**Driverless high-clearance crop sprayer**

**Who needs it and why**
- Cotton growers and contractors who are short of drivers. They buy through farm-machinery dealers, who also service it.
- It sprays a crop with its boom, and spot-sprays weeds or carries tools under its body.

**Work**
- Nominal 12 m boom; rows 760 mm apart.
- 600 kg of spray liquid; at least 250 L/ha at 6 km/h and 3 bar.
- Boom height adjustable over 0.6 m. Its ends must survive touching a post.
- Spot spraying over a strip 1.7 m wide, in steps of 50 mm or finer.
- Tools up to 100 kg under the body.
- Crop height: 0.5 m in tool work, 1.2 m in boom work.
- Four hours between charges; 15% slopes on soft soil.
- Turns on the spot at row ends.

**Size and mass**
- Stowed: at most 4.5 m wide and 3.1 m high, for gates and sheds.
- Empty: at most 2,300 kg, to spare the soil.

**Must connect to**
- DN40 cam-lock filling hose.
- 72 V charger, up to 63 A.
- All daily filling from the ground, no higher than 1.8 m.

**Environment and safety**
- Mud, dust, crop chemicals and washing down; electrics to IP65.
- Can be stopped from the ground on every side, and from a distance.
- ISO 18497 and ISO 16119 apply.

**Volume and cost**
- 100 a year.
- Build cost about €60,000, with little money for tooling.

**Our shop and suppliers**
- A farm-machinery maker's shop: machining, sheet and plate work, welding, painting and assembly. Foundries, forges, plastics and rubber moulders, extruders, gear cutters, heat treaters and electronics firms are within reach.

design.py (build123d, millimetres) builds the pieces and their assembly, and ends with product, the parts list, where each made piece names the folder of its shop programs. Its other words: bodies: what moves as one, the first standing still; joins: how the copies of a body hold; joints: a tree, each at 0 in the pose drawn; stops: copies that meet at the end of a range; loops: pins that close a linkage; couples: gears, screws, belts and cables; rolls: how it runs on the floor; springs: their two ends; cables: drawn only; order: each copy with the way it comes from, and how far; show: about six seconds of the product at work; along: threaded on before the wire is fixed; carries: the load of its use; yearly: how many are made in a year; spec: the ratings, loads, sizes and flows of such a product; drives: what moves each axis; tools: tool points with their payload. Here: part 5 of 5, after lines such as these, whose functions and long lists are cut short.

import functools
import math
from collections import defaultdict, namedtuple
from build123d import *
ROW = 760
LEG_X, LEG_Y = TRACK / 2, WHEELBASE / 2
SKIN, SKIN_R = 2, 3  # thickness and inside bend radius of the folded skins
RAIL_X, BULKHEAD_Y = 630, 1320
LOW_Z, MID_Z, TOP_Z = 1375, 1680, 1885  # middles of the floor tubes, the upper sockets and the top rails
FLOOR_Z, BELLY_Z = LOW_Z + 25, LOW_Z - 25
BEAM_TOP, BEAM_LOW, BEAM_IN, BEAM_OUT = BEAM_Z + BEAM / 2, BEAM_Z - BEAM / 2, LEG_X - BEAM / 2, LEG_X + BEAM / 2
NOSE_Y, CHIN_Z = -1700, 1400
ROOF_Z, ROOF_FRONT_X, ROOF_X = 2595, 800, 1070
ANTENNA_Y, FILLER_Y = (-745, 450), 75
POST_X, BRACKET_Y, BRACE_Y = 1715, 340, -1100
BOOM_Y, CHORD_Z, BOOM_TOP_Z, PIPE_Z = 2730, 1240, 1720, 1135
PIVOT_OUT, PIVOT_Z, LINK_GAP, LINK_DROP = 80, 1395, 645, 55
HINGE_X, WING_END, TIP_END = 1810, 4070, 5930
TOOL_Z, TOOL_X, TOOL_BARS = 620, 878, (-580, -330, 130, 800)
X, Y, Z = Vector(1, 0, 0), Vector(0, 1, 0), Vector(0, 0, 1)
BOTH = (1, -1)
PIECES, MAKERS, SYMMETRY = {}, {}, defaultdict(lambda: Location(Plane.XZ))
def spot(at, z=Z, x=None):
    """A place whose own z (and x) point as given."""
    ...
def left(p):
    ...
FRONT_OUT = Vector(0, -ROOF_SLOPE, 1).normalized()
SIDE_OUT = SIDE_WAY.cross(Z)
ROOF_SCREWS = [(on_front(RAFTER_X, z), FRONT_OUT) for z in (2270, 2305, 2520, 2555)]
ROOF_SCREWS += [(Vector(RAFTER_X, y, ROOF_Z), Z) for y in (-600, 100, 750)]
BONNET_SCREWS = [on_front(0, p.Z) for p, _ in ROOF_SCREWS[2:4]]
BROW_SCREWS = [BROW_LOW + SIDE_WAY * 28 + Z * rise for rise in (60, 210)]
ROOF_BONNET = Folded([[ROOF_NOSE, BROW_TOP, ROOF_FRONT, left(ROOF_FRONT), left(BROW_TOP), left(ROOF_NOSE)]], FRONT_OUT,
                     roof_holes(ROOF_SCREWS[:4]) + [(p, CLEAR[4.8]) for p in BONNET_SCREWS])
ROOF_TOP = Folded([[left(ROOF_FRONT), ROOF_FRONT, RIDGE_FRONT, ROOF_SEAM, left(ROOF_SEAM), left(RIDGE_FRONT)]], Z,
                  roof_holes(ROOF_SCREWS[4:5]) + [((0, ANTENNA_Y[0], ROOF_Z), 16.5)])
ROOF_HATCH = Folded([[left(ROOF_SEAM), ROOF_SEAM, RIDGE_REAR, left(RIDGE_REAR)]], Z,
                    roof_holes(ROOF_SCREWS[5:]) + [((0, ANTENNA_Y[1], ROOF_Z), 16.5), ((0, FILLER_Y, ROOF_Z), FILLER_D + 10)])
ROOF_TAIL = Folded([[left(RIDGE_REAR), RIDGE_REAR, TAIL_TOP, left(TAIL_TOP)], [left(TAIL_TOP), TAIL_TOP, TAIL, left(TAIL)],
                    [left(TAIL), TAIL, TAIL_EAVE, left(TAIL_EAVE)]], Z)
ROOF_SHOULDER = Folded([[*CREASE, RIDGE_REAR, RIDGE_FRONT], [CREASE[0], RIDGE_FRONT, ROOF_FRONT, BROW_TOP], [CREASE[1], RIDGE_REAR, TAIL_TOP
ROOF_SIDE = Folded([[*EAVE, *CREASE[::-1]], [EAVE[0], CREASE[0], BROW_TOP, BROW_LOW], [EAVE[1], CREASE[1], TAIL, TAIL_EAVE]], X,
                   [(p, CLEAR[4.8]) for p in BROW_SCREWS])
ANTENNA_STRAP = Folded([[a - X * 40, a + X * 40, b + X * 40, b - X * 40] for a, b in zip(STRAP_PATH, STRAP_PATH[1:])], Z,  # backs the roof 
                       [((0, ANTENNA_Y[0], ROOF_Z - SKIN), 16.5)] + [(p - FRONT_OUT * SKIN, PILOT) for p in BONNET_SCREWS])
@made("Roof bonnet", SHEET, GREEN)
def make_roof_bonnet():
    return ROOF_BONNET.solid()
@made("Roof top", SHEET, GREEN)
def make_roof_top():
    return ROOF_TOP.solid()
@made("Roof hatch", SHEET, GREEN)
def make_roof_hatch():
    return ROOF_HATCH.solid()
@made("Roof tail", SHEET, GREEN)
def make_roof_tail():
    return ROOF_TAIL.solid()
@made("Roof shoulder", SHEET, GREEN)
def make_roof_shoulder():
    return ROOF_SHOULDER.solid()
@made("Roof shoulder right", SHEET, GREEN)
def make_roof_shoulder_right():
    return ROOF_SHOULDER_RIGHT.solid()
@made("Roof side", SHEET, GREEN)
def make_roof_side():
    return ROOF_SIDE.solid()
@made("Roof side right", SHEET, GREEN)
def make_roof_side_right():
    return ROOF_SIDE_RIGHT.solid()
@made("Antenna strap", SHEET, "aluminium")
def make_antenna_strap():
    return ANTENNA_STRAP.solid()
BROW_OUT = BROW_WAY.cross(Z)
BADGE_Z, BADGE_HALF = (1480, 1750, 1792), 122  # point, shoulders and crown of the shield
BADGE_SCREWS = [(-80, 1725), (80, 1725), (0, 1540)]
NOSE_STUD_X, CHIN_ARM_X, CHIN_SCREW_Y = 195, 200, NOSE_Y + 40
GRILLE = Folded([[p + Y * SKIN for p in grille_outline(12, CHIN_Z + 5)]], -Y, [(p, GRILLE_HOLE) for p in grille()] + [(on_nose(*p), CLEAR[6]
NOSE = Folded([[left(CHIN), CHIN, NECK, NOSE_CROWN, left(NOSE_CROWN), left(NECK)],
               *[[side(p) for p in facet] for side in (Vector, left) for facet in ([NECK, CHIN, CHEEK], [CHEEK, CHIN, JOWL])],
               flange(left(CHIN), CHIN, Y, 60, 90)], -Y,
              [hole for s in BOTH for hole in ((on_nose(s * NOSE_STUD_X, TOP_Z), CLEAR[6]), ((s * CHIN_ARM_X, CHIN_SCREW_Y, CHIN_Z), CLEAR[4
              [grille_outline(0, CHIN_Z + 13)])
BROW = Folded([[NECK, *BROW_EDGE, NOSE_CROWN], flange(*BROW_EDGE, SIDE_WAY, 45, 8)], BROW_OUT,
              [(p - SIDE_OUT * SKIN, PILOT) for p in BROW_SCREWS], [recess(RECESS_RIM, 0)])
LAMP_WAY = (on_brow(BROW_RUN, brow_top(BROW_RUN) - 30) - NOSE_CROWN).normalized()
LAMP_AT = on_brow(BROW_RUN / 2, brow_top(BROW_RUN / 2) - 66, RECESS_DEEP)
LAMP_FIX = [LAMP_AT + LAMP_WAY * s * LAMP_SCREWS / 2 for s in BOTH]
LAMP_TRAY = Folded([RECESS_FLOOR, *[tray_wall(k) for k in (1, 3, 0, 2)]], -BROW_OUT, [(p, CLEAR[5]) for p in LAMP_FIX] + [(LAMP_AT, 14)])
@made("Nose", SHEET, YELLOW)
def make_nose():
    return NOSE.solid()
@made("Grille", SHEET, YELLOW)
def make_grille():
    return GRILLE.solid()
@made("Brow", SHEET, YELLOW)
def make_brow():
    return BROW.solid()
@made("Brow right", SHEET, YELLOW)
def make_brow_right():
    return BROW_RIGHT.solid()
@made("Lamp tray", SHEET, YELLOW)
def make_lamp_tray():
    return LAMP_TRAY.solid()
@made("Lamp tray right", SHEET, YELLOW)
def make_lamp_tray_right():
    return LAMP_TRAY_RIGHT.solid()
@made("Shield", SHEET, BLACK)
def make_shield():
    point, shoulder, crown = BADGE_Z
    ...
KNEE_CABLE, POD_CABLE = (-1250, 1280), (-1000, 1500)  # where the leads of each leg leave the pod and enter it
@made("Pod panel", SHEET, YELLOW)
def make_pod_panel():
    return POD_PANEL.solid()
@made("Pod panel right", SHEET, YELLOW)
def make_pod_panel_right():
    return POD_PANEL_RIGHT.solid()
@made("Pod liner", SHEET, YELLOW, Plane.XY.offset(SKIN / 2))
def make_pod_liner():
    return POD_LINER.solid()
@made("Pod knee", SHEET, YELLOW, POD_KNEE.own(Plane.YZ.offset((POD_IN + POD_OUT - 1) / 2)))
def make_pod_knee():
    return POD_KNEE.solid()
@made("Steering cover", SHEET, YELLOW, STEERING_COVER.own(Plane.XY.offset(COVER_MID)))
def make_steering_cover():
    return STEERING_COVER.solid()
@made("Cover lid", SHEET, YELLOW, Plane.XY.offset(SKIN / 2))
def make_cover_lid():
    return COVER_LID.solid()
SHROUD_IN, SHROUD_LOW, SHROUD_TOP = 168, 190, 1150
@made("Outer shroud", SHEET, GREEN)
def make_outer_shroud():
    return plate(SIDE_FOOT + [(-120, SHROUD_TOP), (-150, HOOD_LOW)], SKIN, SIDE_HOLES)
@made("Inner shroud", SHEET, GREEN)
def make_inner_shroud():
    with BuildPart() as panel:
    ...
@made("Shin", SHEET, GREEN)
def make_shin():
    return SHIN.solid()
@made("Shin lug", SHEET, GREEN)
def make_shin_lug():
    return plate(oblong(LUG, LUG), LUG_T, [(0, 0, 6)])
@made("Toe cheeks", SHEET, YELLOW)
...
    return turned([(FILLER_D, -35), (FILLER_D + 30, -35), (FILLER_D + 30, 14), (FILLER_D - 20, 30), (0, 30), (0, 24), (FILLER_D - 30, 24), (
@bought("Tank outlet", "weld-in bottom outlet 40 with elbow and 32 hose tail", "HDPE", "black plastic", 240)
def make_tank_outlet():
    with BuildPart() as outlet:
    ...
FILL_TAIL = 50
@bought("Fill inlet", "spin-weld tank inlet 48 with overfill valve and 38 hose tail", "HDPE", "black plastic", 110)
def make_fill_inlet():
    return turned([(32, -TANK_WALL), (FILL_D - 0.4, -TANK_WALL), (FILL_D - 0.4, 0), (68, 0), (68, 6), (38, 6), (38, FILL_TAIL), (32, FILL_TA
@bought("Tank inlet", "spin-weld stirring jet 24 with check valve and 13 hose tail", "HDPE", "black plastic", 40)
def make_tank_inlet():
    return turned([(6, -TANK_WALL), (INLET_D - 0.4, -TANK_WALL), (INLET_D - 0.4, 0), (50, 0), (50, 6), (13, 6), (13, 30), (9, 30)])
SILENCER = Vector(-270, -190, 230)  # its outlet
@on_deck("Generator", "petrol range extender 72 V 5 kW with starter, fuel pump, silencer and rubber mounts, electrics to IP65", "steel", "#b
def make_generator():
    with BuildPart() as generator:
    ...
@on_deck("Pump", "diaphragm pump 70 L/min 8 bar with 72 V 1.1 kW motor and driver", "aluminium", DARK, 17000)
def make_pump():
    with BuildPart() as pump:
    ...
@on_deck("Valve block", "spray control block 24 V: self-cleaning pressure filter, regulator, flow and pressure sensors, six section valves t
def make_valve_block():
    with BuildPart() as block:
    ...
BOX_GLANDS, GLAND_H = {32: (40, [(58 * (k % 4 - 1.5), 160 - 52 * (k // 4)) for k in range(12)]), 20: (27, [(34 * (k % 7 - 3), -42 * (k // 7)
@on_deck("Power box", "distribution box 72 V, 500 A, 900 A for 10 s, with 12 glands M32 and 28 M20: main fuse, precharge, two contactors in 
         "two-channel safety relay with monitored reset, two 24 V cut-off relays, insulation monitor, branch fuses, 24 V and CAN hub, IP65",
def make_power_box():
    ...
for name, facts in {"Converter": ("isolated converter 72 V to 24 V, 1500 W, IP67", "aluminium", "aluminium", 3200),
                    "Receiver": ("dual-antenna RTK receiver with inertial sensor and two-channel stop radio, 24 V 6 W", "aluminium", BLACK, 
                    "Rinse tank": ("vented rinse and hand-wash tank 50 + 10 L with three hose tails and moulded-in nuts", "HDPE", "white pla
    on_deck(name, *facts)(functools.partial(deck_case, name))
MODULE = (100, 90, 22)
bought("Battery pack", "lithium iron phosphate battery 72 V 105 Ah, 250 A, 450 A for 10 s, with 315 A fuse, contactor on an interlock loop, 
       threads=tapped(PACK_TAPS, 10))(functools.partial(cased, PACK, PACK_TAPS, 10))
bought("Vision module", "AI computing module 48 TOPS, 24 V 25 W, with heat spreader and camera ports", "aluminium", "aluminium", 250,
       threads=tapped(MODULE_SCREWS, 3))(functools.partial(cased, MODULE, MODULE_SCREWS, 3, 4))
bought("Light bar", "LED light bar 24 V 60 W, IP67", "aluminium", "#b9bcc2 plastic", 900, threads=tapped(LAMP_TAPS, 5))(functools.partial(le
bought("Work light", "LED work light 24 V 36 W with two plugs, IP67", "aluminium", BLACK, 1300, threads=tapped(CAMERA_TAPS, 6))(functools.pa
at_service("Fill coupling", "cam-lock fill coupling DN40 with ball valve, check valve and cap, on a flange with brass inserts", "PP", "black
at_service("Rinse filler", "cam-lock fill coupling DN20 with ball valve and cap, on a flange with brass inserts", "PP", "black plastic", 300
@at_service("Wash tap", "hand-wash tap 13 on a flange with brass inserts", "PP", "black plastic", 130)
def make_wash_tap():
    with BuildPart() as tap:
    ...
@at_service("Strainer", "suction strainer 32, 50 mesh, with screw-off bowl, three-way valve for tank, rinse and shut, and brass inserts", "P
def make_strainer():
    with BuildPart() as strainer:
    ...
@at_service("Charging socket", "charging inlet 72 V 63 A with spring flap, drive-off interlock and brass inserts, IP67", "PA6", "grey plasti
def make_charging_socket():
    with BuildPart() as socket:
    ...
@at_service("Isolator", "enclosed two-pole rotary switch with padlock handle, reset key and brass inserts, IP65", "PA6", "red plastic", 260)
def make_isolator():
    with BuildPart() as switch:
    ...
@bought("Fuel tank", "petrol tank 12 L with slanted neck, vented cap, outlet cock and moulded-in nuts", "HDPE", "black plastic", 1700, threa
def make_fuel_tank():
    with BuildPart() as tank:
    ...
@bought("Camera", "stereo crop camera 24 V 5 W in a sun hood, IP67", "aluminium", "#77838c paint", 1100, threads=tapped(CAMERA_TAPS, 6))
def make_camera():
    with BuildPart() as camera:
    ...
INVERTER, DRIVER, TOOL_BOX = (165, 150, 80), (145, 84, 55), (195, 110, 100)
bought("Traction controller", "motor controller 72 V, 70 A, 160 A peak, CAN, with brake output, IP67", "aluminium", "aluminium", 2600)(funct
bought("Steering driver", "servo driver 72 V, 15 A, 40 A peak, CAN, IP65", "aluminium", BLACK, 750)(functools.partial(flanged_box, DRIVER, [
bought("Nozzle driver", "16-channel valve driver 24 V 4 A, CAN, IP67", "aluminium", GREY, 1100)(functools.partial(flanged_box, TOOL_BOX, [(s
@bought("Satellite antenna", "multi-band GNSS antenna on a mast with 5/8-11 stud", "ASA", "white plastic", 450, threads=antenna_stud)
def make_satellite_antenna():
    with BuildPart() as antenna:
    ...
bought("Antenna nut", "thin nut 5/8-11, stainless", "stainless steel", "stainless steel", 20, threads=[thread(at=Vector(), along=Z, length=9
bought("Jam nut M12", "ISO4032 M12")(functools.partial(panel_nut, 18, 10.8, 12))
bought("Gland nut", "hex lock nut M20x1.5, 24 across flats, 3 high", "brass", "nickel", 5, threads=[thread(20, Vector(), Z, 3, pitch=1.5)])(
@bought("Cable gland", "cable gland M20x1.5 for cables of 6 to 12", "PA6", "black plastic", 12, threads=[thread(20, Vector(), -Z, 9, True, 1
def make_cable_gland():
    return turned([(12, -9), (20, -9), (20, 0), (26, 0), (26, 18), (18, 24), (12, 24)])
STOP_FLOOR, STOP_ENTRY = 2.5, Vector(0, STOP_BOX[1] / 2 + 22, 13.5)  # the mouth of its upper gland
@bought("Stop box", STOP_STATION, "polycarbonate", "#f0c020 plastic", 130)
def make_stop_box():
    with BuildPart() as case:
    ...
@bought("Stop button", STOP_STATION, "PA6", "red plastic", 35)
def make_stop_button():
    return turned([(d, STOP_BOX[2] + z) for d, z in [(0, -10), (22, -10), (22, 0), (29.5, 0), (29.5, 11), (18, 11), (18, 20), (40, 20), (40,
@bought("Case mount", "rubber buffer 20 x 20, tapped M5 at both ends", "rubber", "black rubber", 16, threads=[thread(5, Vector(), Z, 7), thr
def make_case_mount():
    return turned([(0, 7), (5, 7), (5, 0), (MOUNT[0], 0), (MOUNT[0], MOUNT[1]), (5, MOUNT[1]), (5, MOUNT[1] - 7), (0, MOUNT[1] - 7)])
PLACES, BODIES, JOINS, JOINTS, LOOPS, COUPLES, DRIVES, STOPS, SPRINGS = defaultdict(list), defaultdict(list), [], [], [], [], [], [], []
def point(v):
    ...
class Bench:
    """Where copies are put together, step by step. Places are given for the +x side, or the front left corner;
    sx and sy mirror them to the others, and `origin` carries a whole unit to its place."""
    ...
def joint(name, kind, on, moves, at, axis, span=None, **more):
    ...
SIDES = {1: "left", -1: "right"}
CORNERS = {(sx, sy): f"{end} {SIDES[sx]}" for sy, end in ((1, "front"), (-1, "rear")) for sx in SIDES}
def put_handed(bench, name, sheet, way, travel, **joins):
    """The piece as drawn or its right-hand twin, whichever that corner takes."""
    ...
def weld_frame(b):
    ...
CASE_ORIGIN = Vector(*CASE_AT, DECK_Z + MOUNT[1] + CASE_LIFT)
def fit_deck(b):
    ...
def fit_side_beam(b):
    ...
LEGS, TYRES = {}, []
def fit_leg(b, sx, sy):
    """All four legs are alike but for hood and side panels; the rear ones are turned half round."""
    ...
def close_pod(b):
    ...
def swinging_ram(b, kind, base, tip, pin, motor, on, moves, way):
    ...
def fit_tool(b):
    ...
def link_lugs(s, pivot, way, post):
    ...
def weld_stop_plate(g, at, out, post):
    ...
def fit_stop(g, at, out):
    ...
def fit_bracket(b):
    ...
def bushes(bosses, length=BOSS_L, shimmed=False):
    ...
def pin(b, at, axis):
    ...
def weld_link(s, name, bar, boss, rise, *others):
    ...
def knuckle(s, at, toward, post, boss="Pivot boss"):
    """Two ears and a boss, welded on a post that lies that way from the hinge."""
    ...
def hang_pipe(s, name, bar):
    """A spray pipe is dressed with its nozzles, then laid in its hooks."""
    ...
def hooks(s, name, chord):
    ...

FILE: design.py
def fit_wing(b):
    side = SIDES[b.sx]
    wing, tip = f"{side} wing", f"{side} tip"
    w = b.aside(wing)
    root = w.weld("Wing root", WING_ROOT, Z)
    chord, back = w.weld("Wing chord", WING_CHORD, X, root), w.weld("Wing back", WING_BACK, Y, root)
    block = w.weld("Wing block", WING_BLOCK, X, chord, back)
    for letter, bar in zip("abcdef", (WING_BRACE_A, WING_BRACE_B, WING_BRACE_C, WING_BRACE_D, WING_BRACE_E, WING_BRACE_F)):
        w.weld(f"Wing brace {letter}", bar, Y, chord, back)
    hinges = [Vector(HINGE_X, BOOM_Y, z) for z in HINGE_Z]
    # the lower knuckle carries the wing and sets its height; the upper one has the short boss, and floats 3 each way in its fork
    locating, floating = knuckle(w, hinges[0], X, root), knuckle(w, hinges[1], X, root, "Link boss")
    w.weld("Fold horn", Pos(FOLD_RAM[1]), Y, w.weld("Fold pad", spot(HORN_PAD_AT, Y), Y, root, chord))
    for k in BOTH:
        w.weld("Tip lug", Pos(TIP_AXIS + Z * k * (KNUCKLE + FORK_T) / 2), X + Y, block)
    w.weld("Catch plate", spot(CATCH_AT + Vector((MAGNET[0] - CATCH_PLATE[0]) / 2 + 5, -CATCH_T / 2, 0), -Y), -Y, block)
    w.weld("Spring post", spot((SPRING_X[0], BOOM_Y, CHORD_Z - 20), -Z), -Z, chord)
    w.weld("Buffer stud", BUFFER_STUD, Y, chord)
    hooks(w, "Wing pipe", chord)
    bushes([locating])
    bushes([floating], LINK_BOSS_L)
    buffer = w.fit("Tip buffer", [BUFFER_AT], BUFFER_WAY, 20)[0]
    hang_pipe(w, "Wing pipe", WING_PIPE)
    b.mount(wing, w, Y, 300)
    for at in hinges:
        pin(b, at, -Z)
    pair = swinging_ram(b, "Fold", *FOLD_RAM, Z, Y, "boom", wing, Y)

    t = b.aside(tip)
    socket = t.weld("Tip socket", TIP_SOCKET, Z)
    boss = knuckle(t, TIP_AXIS, -Y, socket)
    under = Vector(SPRING_X[1], BOOM_Y, SPRING_Z + LEVER_RISE)
    lever = t.weld("Spring lever", Pos(under + Z * LEVER_T / 2), -Z, t.weld("Lever post", LEVER_POST, -Z, socket))
    t.weld("Lever pin", spot(under, -Z), -Z, lever)
    t.weld("Catch post", CATCH_POST, Z, socket)
    bushes([boss])
    g = t.aside()
    tube = g.put("Tip tube", TIP_TUBE.place)
    for x in HANGERS["Tip pipe"]:
        g.weld("Tip hanger", spot((x, BOOM_Y, PIPE_Z), X), X, tube, travel=TIP_END - x + 30)
    g.put("Tube plug", spot(TIP_AT + X * TIP_END, X), X, 30, press=tube)
    t.mount(f"{tip} tube", g, X, 200)
    t.fit("Tip pin", [(x, BOOM_Y, CHORD_Z + 20) for x in TIP_BOLTS], Z, 55)
    t.fit("Washer M6", [(x, BOOM_Y, CHORD_Z - 20) for x in TIP_BOLTS], -Z, 15)
    t.fit("Lock nut M6", [(x, BOOM_Y, CHORD_Z - 21.6) for x in TIP_BOLTS], -Z, 15)
    t.fit("Washer M8", [CATCH_FACE], -Y)
    t.fit("Tip magnet", [CATCH_AT + Y * MAGNET[1]], -Y)
    hang_pipe(t, "Tip pipe", TIP_PIPE)
    b.mount(tip, t, X, 200)
    pin(b.side(body=wing), TIP_AXIS, Z * -1)
    ends = [Vector(x, BOOM_Y, SPRING_Z) for x in SPRING_X]
    spring = b.put("Tip spring", spot(ends[0] + X * (POST_D + SPRING_WIRE) / 2, X), -Y, 60, wing)

    joint(f"{side} fold", "hinge", "boom", wing, b.at(hinges[0]), Z * -b.sx, [0, 90])
    # the spring presses the socket on the block, but the magnet on the catch plate gives nine tenths of the hold
    joint(f"{side} breakaway", "hinge", wing, tip, b.at(TIP_AXIS), Z * b.sx, [0, TIP_SWING], holds_by=[socket, block])
    STOPS.extend([{"joint": f"{side} breakaway", "at": 0, "between": [socket, block]}, {"joint": f"{side} breakaway", "at": TIP_SWING, "between": [socket, buffer]}])
    SPRINGS.append({"copy": spring, "from": [wing, point(b.at(ends[0]))], "to": [tip, point(b.at(ends[1]))]})
    DRIVES.append({"joint": f"{side} fold", "by": pair, "rated": 630, "peak": 630, "speed": 4.8, "brake": True})


def fit_boom(b):
    low, bosses, links = b.aside("lower links"), [], {}
    tube = low.weld("Torsion tube", TORSION_TUBE, Z)
    for sx in BOTH:
        s = low.side(sx)
        link, pair = weld_link(s, "Lower link", LOWER_LINK, "Link boss", 0, tube)
        doublers = [s.weld("Link doubler", LINK_DOUBLER, LINK_UP * k, link, shift=LINK_UP * k * (LINK_DEPTH + DOUBLER[0]) / 2) for k in BOTH]
        s.weld("Ram tab", spot(LIFT_RAM[1], X, LINK_UP), LINK_UP, doublers[0])
        bosses += pair
    bushes(bosses, LINK_BOSS_L, shimmed=True)
    b.mount("lower links", low, -Z, 150)
    for sx, side in SIDES.items():
        up = b.side(sx).aside(f"{side} upper link")
        bushes(weld_link(up, "Upper link", UPPER_LINK, "Pivot boss", LINK_GAP)[1])
        b.side(sx).mount(up.body, up, Z, 150)
        for rise in (0, LINK_GAP):
            pin(b.side(sx), PIVOT + Z * rise, X)

    c = b.aside("boom")
    chords = [c.weld("Boom chord", BOOM_CHORD, Z)]
    posts = {sx: c.side(sx).weld("Boom post", BOOM_POST, X, chords[0]) for sx in BOTH}
    chords.append(c.weld("Boom chord", BOOM_CHORD, Y, *posts.values(), shift=Z * (BOOM_TOP_Z - CHORD_Z)))
    for sx in BOTH:
        s = c.side(sx)
        for k in (0, 1):
            s.weld("Boom brace", BOOM_BRACE, Y, *chords, shift=X * 2 * k * BOOM_PANEL)
            s.side(-1).weld("Boom brace", BOOM_BRACE, Y, *chords, shift=X * -2 * (k + 1) * BOOM_PANEL)
        link_lugs(s, BOOM_PIVOT, -Y, posts[sx])
        for z in HINGE_Z:
            for k in BOTH:
                s.weld("Wing lug", Pos(HINGE_X, BOOM_Y, z + k * (KNUCKLE + FORK_T) / 2), X, posts[sx])
        s.weld("Fold tab", Pos(FOLD_RAM[0]), Y, s.weld("Fold pad", spot(TAB_PAD_AT, Y), Y, chords[0]))
        weld_stop_plate(s, *STOP_REAR, chords[0])
    hooks(c, "Centre pipe", chords[0])
    for sx in BOTH:
        fit_stop(c.side(sx), *STOP_REAR)
    hang_pipe(c, "Centre pipe", CENTRE_PIPE)
    b.mount("boom", c, Y, 300)

    joint("boom lift", "hinge", "chassis", "lower links", Vector(0, PIVOT.Y, PIVOT.Z), X, [-5, 13])
    joint("boom level", "hinge", "lower links", "boom", Vector(0, BOOM_PIVOT.Y, BOOM_PIVOT.Z), X, [-13, 5])
    for sx, side in SIDES.items():
        s = b.side(sx, body="boom")
        for rise in (0, LINK_GAP):
            pin(s, BOOM_PIVOT + Z * rise, X)
        joint(f"{side} upper link", "hinge", "chassis", f"{side} upper link", s.at(PIVOT + Z * LINK_GAP), X, [-5, 13])
        LOOPS.append({"between": [f"{side} upper link", "boom"], "at": point(s.at(BOOM_PIVOT + Z * LINK_GAP)), "axis": point(X)})
        pair = swinging_ram(s, "Lift", *LIFT_RAM, X, Y, "chassis", "lower links", Y + Z)
        fit_wing(s)
    DRIVES.append({"joint": "boom lift", "by": pair, "rated": 5100, "peak": 5100, "speed": 1, "brake": True})


def fit_body(b, filler):
    b.put("Rear panel", REAR_PANEL.place, Y, 120)
    b.screws("ISO7380", 6, 12, [(s * PANEL_SCREW_X, BULKHEAD_Y + 25 + SKIN, z) for s in BOTH for z in PANEL_SCREWS], Y)

    n = b.aside()
    nose = n.put("Nose", NOSE.place)
    n.weld("Grille", GRILLE, Y, nose)
    for sx in BOTH:
        brow = put_handed(n.side(sx), "Brow", BROW, Z, 400, weld=nose)
        put_handed(n.side(sx), "Lamp tray", LAMP_TRAY, -BROW_OUT, 100, weld=brow)
    for sx in BOTH:
        n.side(sx).put("Light bar", spot(LAMP_AT, BROW_OUT, LAMP_WAY), BROW_OUT, 60)
        n.side(sx).screws("ISO4762", 5, 10, [p - BROW_OUT * SKIN for p in LAMP_FIX], -BROW_OUT)
    n.put("Shield", spot((0, NOSE_Y - SKIN / 2, BADGE_Z[1]), -Y), -Y, 30)
    n.screws("ISO7380", 6, 12, [(x, NOSE_Y - SKIN, z) for x, z in BADGE_SCREWS], -Y)
    n.fit("Lock nut M6", [(x, NOSE_Y + SKIN, z) for x, z in BADGE_SCREWS], Y, 15)
    b.mount("nose", n, -Y, 700)
    b.screws("ISO7380", 6, 12, [(s * NOSE_STUD_X, NOSE_Y - SKIN, TOP_Z) for s in BOTH], -Y)
    b.screws("TAPPING", 4.8, 13, [(s * CHIN_ARM_X, CHIN_SCREW_Y, CHIN_Z) for s in BOTH], Z)

    r = b.aside()
    top = r.put("Roof top", ROOF_TOP.place)
    hatch = r.weld("Roof hatch", ROOF_HATCH, Z, top)
    bonnet, tail = r.weld("Roof bonnet", ROOF_BONNET, Z, top), r.weld("Roof tail", ROOF_TAIL, Z + Y, hatch)
    for sx in BOTH:
        shoulder = put_handed(r.side(sx), "Roof shoulder", ROOF_SHOULDER, X + Z, 200, weld=[top, hatch, bonnet, tail])
        put_handed(r.side(sx), "Roof side", ROOF_SIDE, X, 200, weld=[shoulder, tail])
    masts = [Vector(0, y, ROOF_Z) for y in ANTENNA_Y]
    r.put("Antenna strap", ANTENNA_STRAP.place, -Z, 40)
    r.screws("TAPPING", 4.8, 13, [p + FRONT_OUT * SKIN for p in BONNET_SCREWS], FRONT_OUT)
    r.fit("Satellite antenna", [p + Z * SKIN for p in masts], Z)
    r.fit("Antenna nut", [masts[0] - Z * SKIN, masts[1]], -Z)
    r.fit("Filler seal", [(0, FILLER_Y, ROOF_Z)], Z, 15)
    b.mount("roof", r, Z, 800)
    for sx in BOTH:
        b.side(sx).screws("TAPPING", 4.8, 13, [p + out * SKIN for p, out in ROOF_SCREWS[:4]], FRONT_OUT)
        b.side(sx).screws("TAPPING", 4.8, 13, [p + out * SKIN for p, out in ROOF_SCREWS[4:]], Z)
        b.side(sx).screws("TAPPING", 4.8, 13, [p + SIDE_OUT * SKIN for p in BROW_SCREWS], SIDE_OUT)
    b.put("Tank lid", Pos(0, FILLER_Y, FILLER_TOP), Z, 80, clamp=filler)


line = Bench("chassis")
weld_frame(line)
filler_tube = fit_deck(line)
fit_tool(line)
for hand in SIDES:
    fit_side_beam(line.side(hand))
for hands in CORNERS:
    fit_leg(line, *hands)
for hand in SIDES:
    close_pod(line.side(hand))
    fit_bracket(line.side(hand))
fit_boom(line)
fit_body(line, filler_tube)

# ---------------------------------------------------------------- cables and hoses
# Rails
#   72 V, 500 A   two packs, each by two leads of 95 mm2 and a 315 A fuse, and the 5 kW generator, through main fuse, precharge and
#                 two contactors in series in the power box. All loads at once ask 380 A, and 840 A at their peaks, where the packs give
#                 500 A and 900 A. Both poles float, and the insulation monitor watches them against the frame.
#                 The isolator on the service plate opens the packs' own contactors and kills the generator; a padlock holds it
#   24 V, 62 A    the converter, fed ahead of the contactors and fused branch by branch; when they drop, two cut-off relays
#                 in series take the 24 V off brakes, actuators and valves, and computers and lamps stay on
#   3.3 V, 0.3 A  on the control board, for its own chips
# Stopping
#   One ring of two channels runs through both contacts of the six stop buttons, and through the stop radio, to the safety relay in the power box.
#   That drops both contactors and both cut-off relays, reads their mirror contacts, and closes again only on the isolator's reset key.
#   The board's relay is a further contact in the coils' feed: it opens when the controller halts, or its cameras see a person in the way
# Loads, each with its driver and cable
#   4 traction motors, 70 A, 160 A peak   traction controller on the leg: 2 x 16 mm2 in, three orange phases of 16 mm2 out
#   4 spring brakes, 24 V 1 A, encoders   brake output and encoder input of that controller; 24 V and CAN come by a lead of their own
#   4 steering motors, 15 A, 40 A peak    steering driver on the side beam: 2 x 4 mm2 with CAN in, 4 x 4 mm2 out, one lead to the encoder
#   6 actuators, 24 V 10 A                drivers, end switches and feedback built in: 2 x 2.5 mm2 with CAN; one pair runs at a time
#   pump, 72 V 16 A                       its own driver: 2 x 4 mm2 with CAN
#   valve block, 24 V 6 A                 its own driver, with the flow and pressure sensors: 2 x 1.5 mm2 with CAN
#   48 spot valves, 24 V 4 W              three nozzle drivers on the tool frame, one lead to each bank
#   2 light bars, 24 V 2.5 A              relay in the power box, switched by the control board
#   2 work lights, 24 V 1.5 A             the same relay: 2 x 1 mm2, from one to the other
#   3 cameras                             camera ports of the vision module, which also feed them
#   2 antennas                            coaxial leads to the receiver, which reports to the control board
#   6 stop buttons and the stop radio     inputs of the safety relay: 4 x 0.75 mm2; its signal contact reports to the control board
#   charging socket, 72 V 63 A            its own fuse in the power box: 2 x 16 mm2 with a pilot
# Runs are tied to the frame every 300 and hoses are clipped on their tails; ties, clips and plugs are left out
CABLES, LEAD, PHASE = [], "black rubber", "#e8501e plastic"
HOSE_D, TRUNK_X, DROP_X, UNDER_Z = 19, 575, 540, 1290  # the gap beside the deck carries the trunk, and lets lines down to the belly


def cable(d, *corners, finish=LEAD):
    """A run over corners that are rounded off. A name among them is the body, a number the reach of the rounding, for those that follow."""
    body, reach, stops = "chassis", 110, []
    for corner in corners:
        if isinstance(corner, str):
            body = corner
        elif isinstance(corner, int):
            reach = corner
        else:
            stops.append((body, Vector(corner), reach))
    runs = [b[1] - a[1] for a, b in zip(stops, stops[1:])]
    room = [run.length * (0.9 if k in (0, len(runs) - 1) else 0.5) for k, run in enumerate(runs)]
    marks = [(*stops[0][:2], runs[0])]
    for k, (body, p, reach) in enumerate(stops[1:-1]):
        back = min(reach, room[k], room[k + 1])
        marks += [(body, p - runs[k].normalized() * back, runs[k]), (body, p + runs[k + 1].normalized() * back, runs[k + 1])]
    marks.append((*stops[-1][:2], runs[-1]))
    marks = marks[:1] + [mark for before, mark in zip(marks, marks[1:]) if (mark[1] - before[1]).length > 3]
    CABLES.append({"d": d, "finish": finish, "through": [[body, point(p), point(way.normalized())] for body, p, way in marks]})


def top_of(name, dx=0, dy=0):
    return Vector(UNITS[name].at[0] + dx, UNITS[name].at[1] + dy, DECK_Z + UNITS[name].size[2])


GLANDS_TAKEN = {size: 0 for size in BOX_GLANDS}


def from_box(d, y=-750, size=None):
    """Out of the next gland of its size in the power box's lid, and to y on a level of its own."""
    size = size or (32 if d > 13 else 20)
    k, GLANDS_TAKEN[size] = GLANDS_TAKEN[size], GLANDS_TAKEN[size] + 1
    start = top_of("Power box", *BOX_GLANDS[size][1][k]) + Z * GLAND_H
    level = start.Z + 110 + (20 * k if size == 32 else 20 * len(BOX_GLANDS[32][1]) + 13 * k)
    return [start, Vector(start.X, start.Y, level), Vector(start.X, y, level)]


def to_belly(d, sx, y):
    """From the power box to the gap beside the deck, and down through it."""
    corners = from_box(d, y if y > -850 else -750)
    turn = Vector(sx * DROP_X, corners[-1].Y, corners[-1].Z)
    return corners + [turn] + [Vector(turn.X, y, FLOOR_Z + 60)] * (y != turn.Y) + [Vector(turn.X, y, UNDER_Z)]


def along_trunk(d, sx, y):
    corners = from_box(d)
    return corners + [Vector(sx * TRUNK_X, corners[-1].Y, corners[-1].Z), Vector(sx * TRUNK_X, y, corners[-1].Z)]


def wire_leg(sx, sy):
    leg, body, out = LEGS[sx, sy], f"{CORNERS[sx, sy]} leg", sx * sy
    at = lambda x, y, z: leg.at((out * x, y, z))
    enter, leave = POD_CABLE[0] + LEG_Y, KNEE_CABLE[0] + LEG_Y

    def into_pod(d, lane):
        foot = at(DROP_X - LEG_X, enter + lane, POD_CABLE[1])
        corners = along_trunk(d, sx, foot.Y - 200) if sy < 0 else from_box(d)
        return corners + [Vector(foot.X, -750, corners[-1].Z)] * (sy > 0) + [foot]

    for d, lane in ((18, -16), (9, 12)):
        cable(d, *into_pod(d, lane - 8), at(110, enter + lane - 8, POD_CABLE[1]), at(110, enter - 20, 1370 + lane), at(110, leave + lane, KNEE_CABLE[1]), at(340 + lane, leave + lane, KNEE_CABLE[1]),
              body, 200, at(370 + lane, 100, 930 + 3 * lane), at(290, -290, 900 + 3 * lane), at(lane, -280, 980 + 3 * lane), 70, at(lane, SHELF_HOLE_Y + 5, INVERTER_Z + lane), at(lane, WEB_Y - WEB_T - INVERTER[2], INVERTER_Z + lane))
    side, driver = INVERTER[0] / 2, LEG_Y - DRIVER_Y
    flat = SHROUD_IN + SKIN + 6  # above the pod's knee the motor's leads are clipped flat to the leg, and so pass it at full lock; their slack hangs below it
    for k in (-1, 0, 1):
        down, up, bow = 14 * k - 142, 14 * k, 280 - 12 * k
        cable(10, body, 45, at(side, down, 1340), at(flat, down, 1340), at(flat, down, 1135), at(bow, down, 1085), 110, at(bow, (down + up) / 2, 960 + 14 * k),
              45, at(flat, -up, 1060), at(flat, -up, DRIVE_Z + 290), at(90, -up, DRIVE_Z + 290), finish=PHASE)
    cable(7, body, 30, at(side, -140, 1420), at(160, -140, 1420), at(160, 0, FORK_PORTS[1][0]), at(60, 0, FORK_PORTS[1][0]))
    cable(12, *into_pod(12, 26), at(-105, enter + 26, POD_CABLE[1]), at(-105, driver, BEAM_TOP + 27), at(-DRIVER[1] / 2, driver, BEAM_TOP + 27))
    plug, near, far = HOUSING_TOP + WORM_Z + 49, driver - DRIVER[0] / 2, driver + DRIVER[0] / 2
    cable(11, *map(leg.at, [(20, far, BEAM_TOP + 30), (20, far + 90, BEAM_TOP + 30), (WORM_X, far + 90, plug), (WORM_X, 315, plug)]))
    cable(6, *map(leg.at, [(-20, near, BEAM_TOP + 30), (-20, near - 70, BEAM_TOP + 30), (0, 150, HOUSING_TOP + WORM_TOP + 20), (0, 40, HOUSING_TOP + WORM_TOP + 20)]))


def from_valve(k, sx, y):
    """From a section valve, and down beside the deck."""
    start, level = top_of("Valve block", 60 * k - 150), 1690 + 21 * k
    return [start, Vector(start.X, start.Y, level), Vector(start.X, y, level), Vector(sx * (DROP_X + 10), y, level), Vector(sx * (DROP_X + 10), y, UNDER_Z)]


def over_link(sx, lane, y):
    """Under the pod, up the lift post and along the upper link, with a bow over each of its pivots."""
    on_link = lambda run: PIVOT + Z * LINK_GAP + LINK_WAY * run + LINK_UP * 41 + X * 20 * (lane - 1.5)
    inner = POST_X - 165 + 22 * lane
    corners = [(inner, y, UNDER_Z), 220, (inner, 440, 1750), (inner + 40, 420, 2170), f"{SIDES[sx]} upper link", on_link(480), on_link(1850), "boom", (inner + 40, BOOM_Y - 90, 2150)]
    return [c if isinstance(c, (str, int)) else line.side(sx).at(c) for c in corners], inner


def wire_boom(sx, valves):
    side, at = SIDES[sx], line.side(sx).at
    tail = lambda name: PIPE_RUNS[name][0] - 30
    for lane, name, valve in zip((3, 2, 1), ("Wing pipe", "Tip pipe", "Centre pipe"), valves):
        y = 590 + 24 * lane
        corners, inner = over_link(sx, lane, y)
        down = [at((inner, BOOM_Y - 100, 1700)), at((inner, BOOM_Y - 100, 990 + 20 * lane))]
        ends = {"Wing pipe": [f"{side} wing", at((tail(name) - 90, BOOM_Y, PIPE_Z)), at((tail(name), BOOM_Y, PIPE_Z))],
                "Tip pipe": [f"{side} wing", at((2000, BOOM_Y - 40, 1190)), at((3760, BOOM_Y - 50, 1190)), at((3910, BOOM_Y - 10, 940)), f"{side} tip", at((tail(name) - 110, BOOM_Y, PIPE_Z)), at((tail(name), BOOM_Y, PIPE_Z))],
                "Centre pipe": [at((inner + 160, BOOM_Y - 100, 1020)), at((inner + 160, BOOM_Y, PIPE_Z)), at((-tail(name), BOOM_Y, PIPE_Z))]}
        cable(HOSE_D, *from_valve(valve, sx, y), *corners, *down, *ends[name])
    gearbox = FOLD_RAM[0] + X * 72
    cable(9, *along_trunk(9, sx, 590), at((TRUNK_X, 590, UNDER_Z)), *over_link(sx, 0, 590)[0], at((1400, BOOM_Y + 90, 1850)), at(gearbox + Z * 260), f"{side} fold barrel", at(gearbox + Z * 28))
    gearbox = LIFT_RAM[0] + (LIFT_RAM[1] - LIFT_RAM[0]).normalized() * 72
    cable(9, *along_trunk(9, sx, 530), at((TRUNK_X, 530, UNDER_Z)), at((1500, 530, UNDER_Z)), at((1500, 500, gearbox.Z + 40)), f"{side} lift barrel", at(gearbox - X * 100), at(gearbox - X * 28))


def wire_stops():
    """The ring: out to a front corner, back along the bracket and over the link to the boom, and home by the other side."""
    def glands(at, out):
        middle = at + out * (STOP_PLATE_T + STOP_ENTRY.Z)
        return middle + Z * STOP_ENTRY.Y, middle - Z * STOP_ENTRY.Y
    front, flank, rear = glands(*STOP_FRONT), glands(*STOP_FLANK), glands(*STOP_REAR)
    for sx in BOTH:
        at = line.side(sx).at
        cable(7, *to_belly(7, sx, -890), *map(at, [(front[1].X, -890, UNDER_Z), (front[1].X, BRACE_Y, UNDER_Z), front[1]]))
        cable(7, 60, *map(at, [front[0], (front[0].X, BRACE_Y, BRACE_Z), (flank[0].X, flank[0].Y, BRACE_Z), flank[0]]))
        corners, inner = over_link(sx, -1, 480)
        cable(7, *map(at, [flank[1], (flank[1].X, flank[1].Y, UNDER_Z)]), *corners,
              *map(at, [(inner, BOOM_Y - 70, 1700), (inner - 100, BOOM_Y - 50, 1420), (STOP_BOOM_X, BOOM_Y - 50, 1420), (STOP_BOOM_X, rear[0].Y, 1420), rear[0]]))
    cable(7, "boom", 40, rear[1], rear[1] - Z * 45, left(rear[1]) - Z * 45, left(rear[1]))


def wire_service_point():
    """Under the pod, along the belly, and up through the deck."""
    def port(name, k=0):
        return Vector(SERVICE_X + SERVICE_T, FITTINGS[name].y + FITTINGS[name].ports[k][0], SERVICE_Z)

    def riser(name, start, *ends):
        x, d = RISERS[name]
        cable(d, 3 * d + 20, start, (x, start.Y, SERVICE_Z), (x, RISER_Y, SERVICE_Z), (x, RISER_Y, ends[0][2]), *ends)
    wall_y = UNITS["Rinse tank"].at[1] - UNITS["Rinse tank"].size[1] / 2
    for name, start, z in (("tap", port("Wash tap"), 50), ("rinse fill", port("Rinse filler"), 380), ("rinse", port("Strainer"), 50)):
        riser(name, start, (RISERS[name][0], wall_y, DECK_Z + z))
    inlet = FILL_AT + Vector(0, FILLER_Y, DECK_Z + FILL_TAIL)
    riser("fill", port("Fill coupling"), tuple(inlet + Z * 170), inlet)
    pump = Vector(*UNITS["Pump"].at, DECK_Z) + Vector(170, -95, 150)
    riser("suction", port("Strainer", 1), tuple(pump - Y * 110), pump)
    start = port("Strainer", 2)
    cable(40, 140, start, (0, start.Y, SERVICE_Z), (0, FILLER_Y + OUTLET_Y - ELBOW_TAIL, SERVICE_Z))
    for name, d in (("Charging socket", 18), ("Isolator", 7)):
        cable(d, *to_belly(d, 1, port(name).Y), port(name))
    cock, engine = Vector(FUEL_TANK_AT.X - FUEL_TANK[0] / 2, FUEL_RISER[1], FUEL_TANK_AT.Z + 20), Vector(FUEL_RISER[0], UNITS["Generator"].at[1] + 170, DECK_Z + 100)
    cable(12, 50, cock, cock - X * 80, (cock.X - 80, cock.Y, UNDER_Z + 30), (*FUEL_RISER, UNDER_Z + 30), (*FUEL_RISER, engine.Z), engine)  # petrol


def wire_tool():
    row, top = TOOL_BARS[1], TOOL_Z + 20 + TOOL_BOX[2] / 2
    for sx in BOTH:
        gearbox = Vector(sx * TOOL_RAM_X, TOOL_BARS[2] - 28, TOOL_RAM_Z[1] - 72)
        cable(9, *along_trunk(9, sx, -60), (sx * TRUNK_X, -60, UNDER_Z - 30), (gearbox.X, -60, UNDER_Z - 30), gearbox - Y * 70, gearbox)
        cable(9, "tool frame", (sx * TOOL_BOX[0] / 2, row, top), (sx * (TOOL_BOXES[2] - TOOL_BOX[0] / 2), row, top))
    cable(11, *along_trunk(11, 1, -560), (TRUNK_X, -560, UNDER_Z), 300, (430, -900, 1100), "tool frame", (300, -700, 850), (40, row + 200, 900), (40, row + 200, top), (40, row + TOOL_BOX[1] / 2, top))
    port = lambda x: Vector(x, SPRAY_BAR_Y - SPRAY_BAR_T - 18, VALVE_Z + BANK_TOP + 15)
    for x, beside in zip(VALVE_BLOCKS, VALVE_BLOCKS[1:]):  # the liquid passes from bank to bank
        ends = port(x + BANK_PORT), port(beside - BANK_PORT)
        cable(HOSE_D, "tool frame", ends[0], ends[0] + Z * 66, ends[1] + Z * 66, ends[1])
    for k, x in enumerate(VALVE_BLOCKS):
        start, end = Vector(TOOL_BOXES[k // 2] + 80 * (k % 2) - 40, row - TOOL_BOX[1] / 2, top), port(x + BANK_PLUG)
        cable(8, "tool frame", start, start - Y * 80, (end.X, end.Y, top + 20), end)
    inlet = port(VALVE_BLOCKS[1])
    cable(HOSE_D, *from_valve(0, -1, 720)[:-1], (-DROP_X - 10, 720, UNDER_Z - 60), (-400, 500, UNDER_Z - 30), (inlet.X, -200, UNDER_Z - 30),
          300, (inlet.X, -1000, 1150), "tool frame", inlet + Z * 300, inlet)  # its loop hangs beside the portal


def wire_deck():
    for sx, y in ((1, -700), (1, -660), (-1, -700), (-1, -660)):
        corners = from_box(19, y)
        cable(19, *corners, (sx * (PACK_AT.X - PACK[0] / 2), y, corners[-1].Z))
    alternator = Vector(*UNITS["Generator"].at, DECK_Z) + Vector(200, 0, 320)
    corners = from_box(16, -780)
    cable(16, *corners, (alternator.X, -780, corners[-1].Z + 60), alternator + Z * 130, alternator)
    for d, dx in ((11, -50), (15, 50)):
        corners, end = from_box(d, UNITS["Converter"].at[1], 32), top_of("Converter", dx)
        cable(d, *corners, (end.X, end.Y, corners[-1].Z), end)
    for sx in BOTH:  # interlock loop and CAN
        corners, end = from_box(7, -800), Vector(sx * PACK_AT.X, -800, PACK_AT.Z + PACK[2])
        cable(7, 40, *corners, (end.X, end.Y, corners[-1].Z), end)
    for d, end in ((12, Vector(-350, UNITS["Pump"].at[1], DECK_Z + 180)), (9, top_of("Valve block", -180, 42) - Z * 90)):
        corners = along_trunk(d, -1, end.Y)
        cable(d, *corners, (end.X, end.Y, corners[-1].Z), end)
    for k, y in enumerate(ANTENNA_Y):
        start = top_of("Receiver", 30 * k + 10)
        cable(5, start, (start.X, start.Y, 2480), (start.X, y, 2480), (0, y, 2480), (0, y, ROOF_Z - 16))
    for (x, z), (camera_x, camera_z) in zip(GLANDS, [(-CAMERAS[1][0], CAMERAS[1][1]), *CAMERAS]):
        gland, lane = CASE_ORIGIN + Vector(x, -CASE[1] / 2, z), x / 5
        cable(6, CASE_ORIGIN + Vector(0.9 * x, -MODULE[1] / 2, z + 2), gland + Y * 22, gland - Y * 70, gland + Vector(0, -70, 90 + lane), (-DROP_X, -860 + lane, gland.Z + 90 + lane), (-DROP_X, -880 + lane, UNDER_Z),
              (camera_x + CAMERA_LEAD, -1150, UNDER_Z), (camera_x + CAMERA_LEAD, -1230, camera_z), (camera_x + CAMERA_LEAD, -BULKHEAD_Y - 30, camera_z))
    stop, supply, serial = ([CASE_ORIGIN + Vector(x, y, h) for y, h in ((TERMINAL_Y + 5, BOARD_Z + 8), (TERMINAL_Y + 16, BOARD_Z + 8), (CASE[1] / 2 - 24, z), (CASE[1] / 2 + 85, z), (CASE[1] / 2 + 85, z + 160 + x))] for x, z in GLANDS)
    plug = CASE_ORIGIN + Vector(*MODULE_PLUG, BOARD_Z + 9)
    cable(4, plug, plug + Z * 16, plug + Vector(0, 28, 16), plug + Vector(MODULE[0] / 2 - MODULE_PLUG[0], 28, 16))
    corners = from_box(10, supply[-1].Y)
    cable(10, *supply[:-1], (supply[-1].X, supply[-1].Y, corners[-1].Z), *corners[::-1])
    end = top_of("Receiver", -40, 30)
    cable(7, *serial, (end.X, end.Y, serial[-1].Z), end)
    corners = from_box(7, stop[-1].Y)
    cable(7, *stop[:-1], (stop[-1].X, stop[-1].Y, corners[-1].Z), *corners[::-1])
    end = top_of("Receiver", -40, -30)  # the stop radio's two channels
    corners = from_box(7, end.Y)
    cable(7, 40, *corners, (end.X, end.Y, corners[-1].Z), end)
    wet = lambda name, dx, dy, z: Vector(UNITS[name].at[0] + dx, UNITS[name].at[1] + dy, DECK_Z + z)
    cable(26, wet("Pump", 80, -95, 65), wet("Valve block", 120, 55, 65))
    jet = INLET + Vector(0, FILLER_Y + 30, DECK_Z)
    cable(HOSE_D, wet("Valve block", 70, -55, 70), wet("Valve block", 70, -120, 70), jet + Y * 60, jet)  # the return, which stirs the tank
    exhaust = wet("Generator", *SILENCER)
    cable(32, exhaust, (-DROP_X - 6, exhaust.Y, exhaust.Z), (-DROP_X - 6, exhaust.Y, BELLY_Z - 20), finish="stainless steel")  # a flexible tail pipe, open under the belly


def wire_lamps():
    plug = lambda x: Vector(x, -BULKHEAD_Y - 30, WORK_LIGHT_Z + 10)
    cable(7, *to_belly(7, 1, -940), (DROP_X, -1250, plug(0).Z), plug(DROP_X))
    cable(7, 40, plug(140), plug(140) + Y * 70, plug(-140) + Y * 70, plug(-140))
    for sx in (-1, 1):
        lamp, back = line.side(sx).at(LAMP_AT), line.side(sx).way(-BROW_OUT)
        cable(7, *from_box(7, -1290), (sx * 250, -1450, 2050), lamp + back * 90, lamp)


wire_deck()
for hands in CORNERS:
    wire_leg(*hands)
wire_boom(-1, (1, 2, 3))
wire_boom(1, (4, 5))
wire_tool()
wire_stops()
wire_service_point()
wire_lamps()

def copies(name):
    return [place * MAKERS[name]() for place in PLACES[name]]


if __name__ == "__main__":
    assembly = Compound(children=[
        *copies("Roof bonnet"),  # Roof bonnet
        *copies("Roof top"),  # Roof top
        *copies("Roof hatch"),  # Roof hatch
        *copies("Roof tail"),  # Roof tail
        *copies("Roof shoulder"),  # Roof shoulder
        *copies("Roof shoulder right"),  # Roof shoulder right
        *copies("Roof side"),  # Roof side
        *copies("Roof side right"),  # Roof side right
        *copies("Antenna strap"),  # Antenna strap
        *copies("Nose"),  # Nose
        *copies("Grille"),  # Grille
        *copies("Brow"),  # Brow
        *copies("Brow right"),  # Brow right
        *copies("Lamp tray"),  # Lamp tray
        *copies("Lamp tray right"),  # Lamp tray right
        *copies("Shield"),  # Shield
        *copies("Pod panel"),  # Pod panel
        *copies("Pod panel right"),  # Pod panel right
        *copies("Pod liner"),  # Pod liner
        *copies("Pod knee"),  # Pod knee
        *copies("Steering cover"),  # Steering cover
        *copies("Cover lid"),  # Cover lid
        *copies("Outer shroud"),  # Outer shroud
        *copies("Inner shroud"),  # Inner shroud
        *copies("Shin"),  # Shin
        *copies("Shin lug"),  # Shin lug
        *copies("Toe cheeks"),  # Toe cheeks
        *copies("Toe cap"),  # Toe cap
        *copies("Heel cheeks"),  # Heel cheeks
        *copies("Heel cap"),  # Heel cap
        *copies("Heel"),  # Heel
        *copies("Hood"),  # Hood
        *copies("Hood right"),  # Hood right
        *copies("Hood cover"),  # Hood cover
        *copies("Skirt"),  # Skirt
        *copies("Floor socket"),  # Floor socket
        *copies("Upper socket"),  # Upper socket
        *copies("Top beam"),  # Top beam
        *copies("Top beam cap"),  # Top beam cap
        *copies("Frame post"),  # Frame post
        *copies("Socket post"),  # Socket post
        *copies("Socket strut"),  # Socket strut
        *copies("Socket stay"),  # Socket stay
        *copies("Frame rail"),  # Frame rail
        *copies("Frame brace"),  # Frame brace
        *copies("Floor beam"),  # Floor beam
        *copies("Tank stop"),  # Tank stop
        *copies("Pack arm"),  # Pack arm
        *copies("Chin arm"),  # Chin arm
        *copies("Nose stud"),  # Nose stud
        *copies("Front rafter"),  # Front rafter
        *copies("Ridge rafter"),  # Ridge rafter
        *copies("Rear rafter"),  # Rear rafter
        *copies("Front roof post"),  # Front roof post
        *copies("Rear roof post"),  # Rear roof post
        *copies("Screw lug"),  # Screw lug
        *copies("Nose camera hanger"),  # Nose camera hanger
        *copies("Row camera hanger"),  # Row camera hanger
        *copies("Corner gusset"),  # Corner gusset
        *copies("Tower arm"),  # Tower arm
        *copies("Tower post"),  # Tower post
        *copies("Tower hanger"),  # Tower hanger
        *copies("Tower foot"),  # Tower foot
        *copies("Tower tie"),  # Tower tie
        *copies("Tower brace"),  # Tower brace
        *copies("Tower sill"),  # Tower sill
        *copies("Tower stay"),  # Tower stay
        *copies("Guide plate"),  # Guide plate
        *copies("Guide shim"),  # Guide shim
        *copies("Tool ram tab"),  # Tool ram tab
        *copies("Side beam"),  # Side beam
        *copies("Beam post"),  # Beam post
        *copies("Beam sill"),  # Beam sill
        *copies("Beam hanger"),  # Beam hanger
        *copies("Track spigot"),  # Track spigot
        *copies("Spigot cheek"),  # Spigot cheek
        *copies("Beam stub"),  # Beam stub
        *copies("Outer stud"),  # Outer stud
        *copies("Inner stud"),  # Inner stud
        *copies("Lid stud"),  # Lid stud
        *copies("Head plate"),  # Head plate
        *copies("Head floor"),  # Head floor
        *copies("Head web"),  # Head web
        *copies("Head bulkhead"),  # Head bulkhead
        *copies("Cover bracket"),  # Cover bracket
        *copies("Beam pad"),  # Beam pad
        *copies("Service plate"),  # Service plate
        *copies("Lift post"),  # Lift post
        *copies("Bracket post"),  # Bracket post
        *copies("Bracket foot"),  # Bracket foot
        *copies("Bracket top"),  # Bracket top
        *copies("Bracket strut"),  # Bracket strut
        *copies("Brace chord"),  # Brace chord
        *copies("Brace post"),  # Brace post
        *copies("Brace strut"),  # Brace strut
        *copies("Brace tie"),  # Brace tie
        *copies("Bracket pad"),  # Bracket pad
        *copies("Link lug"),  # Link lug
        *copies("Ram tab"),  # Ram tab
        *copies("Stop plate"),  # Stop plate
        *copies("Lower link"),  # Lower link
        *copies("Link doubler"),  # Link doubler
        *copies("Upper link"),  # Upper link
        *copies("Torsion tube"),  # Torsion tube
        *copies("Boom post"),  # Boom post
        *copies("Boom chord"),  # Boom chord
        *copies("Boom brace"),  # Boom brace
        *copies("Wing root"),  # Wing root
        *copies("Wing chord"),  # Wing chord
        *copies("Wing back"),  # Wing back
        *copies("Wing block"),  # Wing block
        *copies("Wing brace a"),  # Wing brace a
        *copies("Wing brace b"),  # Wing brace b
        *copies("Wing brace c"),  # Wing brace c
        *copies("Wing brace d"),  # Wing brace d
        *copies("Wing brace e"),  # Wing brace e
        *copies("Wing brace f"),  # Wing brace f
        *copies("Tip socket"),  # Tip socket
        *copies("Buffer stud"),  # Buffer stud
        *copies("Catch post"),  # Catch post
        *copies("Tip tube"),  # Tip tube
        *copies("Pivot boss"),  # Pivot boss
        *copies("Link boss"),  # Link boss
        *copies("Lever post"),  # Lever post
        *copies("Spring lever"),  # Spring lever
        *copies("Lever pin"),  # Lever pin
        *copies("Spring post"),  # Spring post
        *copies("Hinge ear"),  # Hinge ear
        *copies("Wing lug"),  # Wing lug
        *copies("Tip lug"),  # Tip lug
        *copies("Catch plate"),  # Catch plate
        *copies("Fold pad"),  # Fold pad
        *copies("Fold horn"),  # Fold horn
        *copies("Fold tab"),  # Fold tab
        *copies("Tip spring"),  # Tip spring
        *copies("Centre pipe"),  # Centre pipe
        *copies("Wing pipe"),  # Wing pipe
        *copies("Tip pipe"),  # Tip pipe
        *copies("Drop tube"),  # Drop tube
        *copies("Pipe hanger"),  # Pipe hanger
        *copies("Tip hanger"),  # Tip hanger
        *copies("Tool side"),  # Tool side
        *copies("Tool bar"),  # Tool bar
        *copies("Tool front bar"),  # Tool front bar
        *copies("Tool box bar"),  # Tool box bar
        *copies("Mast foot"),  # Mast foot
        *copies("Tool mast"),  # Tool mast
        *copies("Portal post"),  # Portal post
        *copies("Portal bar"),  # Portal bar
        *copies("Spray bar"),  # Spray bar
        *copies("Tool tab"),  # Tool tab
        *copies("Jack bar"),  # Jack bar
        *copies("Fork plate"),  # Fork plate
        *copies("Chain plate"),  # Chain plate
        *copies("Fork rib"),  # Fork rib
        *copies("Chain case"),  # Chain case
        *copies("Chain pan"),  # Chain pan
        *copies("Chain cap"),  # Chain cap
        *copies("Fork web"),  # Fork web
        *copies("Fork tie"),  # Fork tie
        *copies("Fork crown"),  # Fork crown
        *copies("Lower hood shelf"),  # Lower hood shelf
        *copies("Upper hood shelf"),  # Upper hood shelf
        *copies("Steering housing"),  # Steering housing
        *copies("Kingpin"),  # Kingpin
        *copies("Hub"),  # Hub
        *copies("Axle"),  # Axle
        *copies("Seal collar"),  # Seal collar
        *copies("Bearing sleeve"),  # Bearing sleeve
        *copies("Filler tube"),  # Filler tube
        *copies("Tank chock"),  # Tank chock
        *copies("Tank strap"),  # Tank strap
        *copies("Case end"),  # Case end
        *copies("Rear panel"),  # Rear panel
        *copies("Deck"),  # Deck
        *copies("Strap packer"),  # Strap packer
        *copies("Tank"),  # Tank
        *copies("Controller case"),  # Controller case
        *copies("Case gasket"),  # Case gasket
        *copies("Control board"),  # Control board
        *copies("Lock nut M6"),  # Lock nut M6
        *copies("Lock nut M8"),  # Lock nut M8
        *copies("Lock nut M10"),  # Lock nut M10
        *copies("Lock nut M16"),  # Lock nut M16
        *copies("Washer M6"),  # Washer M6
        *copies("Washer M8"),  # Washer M8
        *copies("Washer M10"),  # Washer M10
        *copies("Washer M16"),  # Washer M16
        *copies("End washer"),  # End washer
        *copies("Pivot pin"),  # Pivot pin
        *copies("Ram pin"),  # Ram pin
        *copies("Track pin"),  # Track pin
        *copies("Tip pin"),  # Tip pin
        *copies("Link shim"),  # Link shim
        *copies("Nut ring"),  # Nut ring
        *copies("Head shim"),  # Head shim
        *copies("Case spacer"),  # Case spacer
        *copies("Seal washer"),  # Seal washer
        *copies("Clinch nut"),  # Clinch nut
        *copies("Dowel"),  # Dowel
        *copies("Wheel bolt"),  # Wheel bolt
        *copies("Grommet 70"),  # Grommet 70
        *copies("Grommet 90"),  # Grommet 90
        *copies("Filler seal"),  # Filler seal
        *copies("Bush"),  # Bush
        *copies("Head bearing outer ring"),  # Head bearing outer ring
        *copies("Head bearing inner ring"),  # Head bearing inner ring
        *copies("Neck bearing outer ring"),  # Neck bearing outer ring
        *copies("Neck bearing inner ring"),  # Neck bearing inner ring
        *copies("Hub bearing outer ring"),  # Hub bearing outer ring
        *copies("Hub bearing inner ring"),  # Hub bearing inner ring
        *copies("Head seal"),  # Head seal
        *copies("Hub seal"),  # Hub seal
        *copies("Kingpin nut"),  # Kingpin nut
        *copies("Kingpin key"),  # Kingpin key
        *copies("Steering reducer"),  # Steering reducer
        *copies("Steering output"),  # Steering output
        *copies("Steering motor"),  # Steering motor
        *copies("Steering encoder"),  # Steering encoder
        *copies("Encoder magnet"),  # Encoder magnet
        *copies("Traction reducer"),  # Traction reducer
        *copies("Traction motor"),  # Traction motor
        *copies("Traction output"),  # Traction output
        *copies("Motor sprocket"),  # Motor sprocket
        *copies("Hub sprocket"),  # Hub sprocket
        *copies("Chain"),  # Chain
        *copies("Rim"),  # Rim
        *copies("Tyre"),  # Tyre
        *copies("Lift actuator housing"),  # Lift actuator housing
        *copies("Lift actuator rod"),  # Lift actuator rod
        *copies("Fold actuator housing"),  # Fold actuator housing
        *copies("Fold actuator rod"),  # Fold actuator rod
        *copies("Tool actuator housing"),  # Tool actuator housing
        *copies("Tool actuator rod"),  # Tool actuator rod
        *copies("Guide rail"),  # Guide rail
        *copies("Guide carriage"),  # Guide carriage
        *copies("Tip buffer"),  # Tip buffer
        *copies("Tip magnet"),  # Tip magnet
        *copies("Row nozzle"),  # Row nozzle
        *copies("Drop adapter"),  # Drop adapter
        *copies("Twin nozzle"),  # Twin nozzle
        *copies("End nozzle"),  # End nozzle
        *copies("Tube plug"),  # Tube plug
        *copies("Pipe cap"),  # Pipe cap
        *copies("Hose tail"),  # Hose tail
        *copies("Valve bank"),  # Valve bank
        *copies("Tank pad"),  # Tank pad
        *copies("Tank lid"),  # Tank lid
        *copies("Tank outlet"),  # Tank outlet
        *copies("Fill inlet"),  # Fill inlet
        *copies("Tank inlet"),  # Tank inlet
        *copies("Generator"),  # Generator
        *copies("Pump"),  # Pump
        *copies("Valve block"),  # Valve block
        *copies("Power box"),  # Power box
        *copies("Converter"),  # Converter
        *copies("Receiver"),  # Receiver
        *copies("Rinse tank"),  # Rinse tank
        *copies("Battery pack"),  # Battery pack
        *copies("Vision module"),  # Vision module
        *copies("Light bar"),  # Light bar
        *copies("Work light"),  # Work light
        *copies("Fill coupling"),  # Fill coupling
        *copies("Rinse filler"),  # Rinse filler
        *copies("Wash tap"),  # Wash tap
        *copies("Strainer"),  # Strainer
        *copies("Charging socket"),  # Charging socket
        *copies("Isolator"),  # Isolator
        *copies("Fuel tank"),  # Fuel tank
        *copies("Camera"),  # Camera
        *copies("Traction controller"),  # Traction controller
        *copies("Steering driver"),  # Steering driver
        *copies("Nozzle driver"),  # Nozzle driver
        *copies("Satellite antenna"),  # Satellite antenna
        *copies("Antenna nut"),  # Antenna nut
        *copies("Jam nut M12"),  # Jam nut M12
        *copies("Gland nut"),  # Gland nut
        *copies("Cable gland"),  # Cable gland
        *copies("Stop box"),  # Stop box
        *copies("Stop button"),  # Stop button
        *copies("Case mount"),  # Case mount
        *copies("Button screw M6x16"),  # Button screw M6x16
        *copies("Cap screw M8x20"),  # Cap screw M8x20
        *copies("Cap screw M10x40"),  # Cap screw M10x40
        *copies("Cap screw M6x16"),  # Cap screw M6x16
        *copies("Cap screw M3x10"),  # Cap screw M3x10
        *copies("Cap screw M4x12"),  # Cap screw M4x12
        *copies("Button screw M5x8"),  # Button screw M5x8
        *copies("Cap screw M5x10"),  # Cap screw M5x10
        *copies("Cap screw M10x20"),  # Cap screw M10x20
        *copies("Cap screw M5x20"),  # Cap screw M5x20
        *copies("Cap screw M5x16"),  # Cap screw M5x16
        *copies("Tapping screw 4.8x16"),  # Tapping screw 4.8x16
        *copies("Button screw M6x12"),  # Button screw M6x12
        *copies("Cap screw M4x10"),  # Cap screw M4x10
        *copies("Cap screw M12x30"),  # Cap screw M12x30
        *copies("Cap screw M16x40"),  # Cap screw M16x40
        *copies("Bolt M12x100"),  # Bolt M12x100
        *copies("Set screw M8x12"),  # Set screw M8x12
        *copies("Bolt M10x25"),  # Bolt M10x25
        *copies("Cap screw M6x10"),  # Cap screw M6x10
        *copies("Cap screw M12x35"),  # Cap screw M12x35
        *copies("Bolt M16x30"),  # Bolt M16x30
        *copies("Tapping screw 4.8x13"),  # Tapping screw 4.8x13
        *copies("Button screw M6x8"),  # Button screw M6x8
        *copies("Cap screw M12x45"),  # Cap screw M12x45
        *copies("Cap screw M5x12"),  # Cap screw M5x12
        *copies("Cap screw M4x8"),  # Cap screw M4x8
        *copies("Set screw M5x12"),  # Set screw M5x12
    ])

product = {
    "name": "Driverless high-clearance crop sprayer",
    "yearly": 100,
    "pieces": {name: piece for name, piece in PIECES.items() if PLACES[name]},
    "bodies": dict(BODIES),
    "joins": JOINS,
    "joints": JOINTS,
    "stops": STOPS,
    "loops": LOOPS,
    "couples": COUPLES,
    "springs": SPRINGS,
    "drives": DRIVES,
    "cables": CABLES,
    "rolls": {"along": [0, -1, 0], "wheels": TYRES},
    "tools": [{"on": "Tool front bar-1", "at": [0, TOOL_BARS[0], TOOL_Z - 100], "payload_kg": 100}],
    "carries": [{"on": ["Deck-1"], "newtons": 6000}],
    "order": line.steps,
    "show": [
        {"move": {"tool lift": -200, "boom lift": -3}, "seconds": 1},
        {"move": {"roll": 2500}, "seconds": 2, "steady": True},
        {"move": {"tool lift": 140, "boom lift": 12}, "seconds": 1},
        {"move": {"left fold": 90, "right fold": 90}, "seconds": 1.5},
        {"move": {f"{corner} steering": 90 for corner in CORNERS.values()}, "seconds": 1},
        {"move": {f"{corner} steering": -55 * sx * sy for (sx, sy), corner in CORNERS.items()}, "seconds": 1},
    ],
    "spec": {
        "grams": 2010000,
        "volts": 72,
        "ip": 65,  # of the electrics, the generator's among them
        "loads": [{"in": "Tank-1", "bar": 0.15}],  # vented: it bears only the head of its liquid
        "flows": [{"of": "water", "bar": 3, "in": [PIPE_RUNS["Wing pipe"][0] - 25, BOOM_Y, PIPE_Z], "out": [x, BOOM_Y, z], "bore": 4}
                  for x, z in ((3 * ROW, PIPE_Z - 50), (3.5 * ROW, NOZZLE_Z[1] + 4))],
    },
}
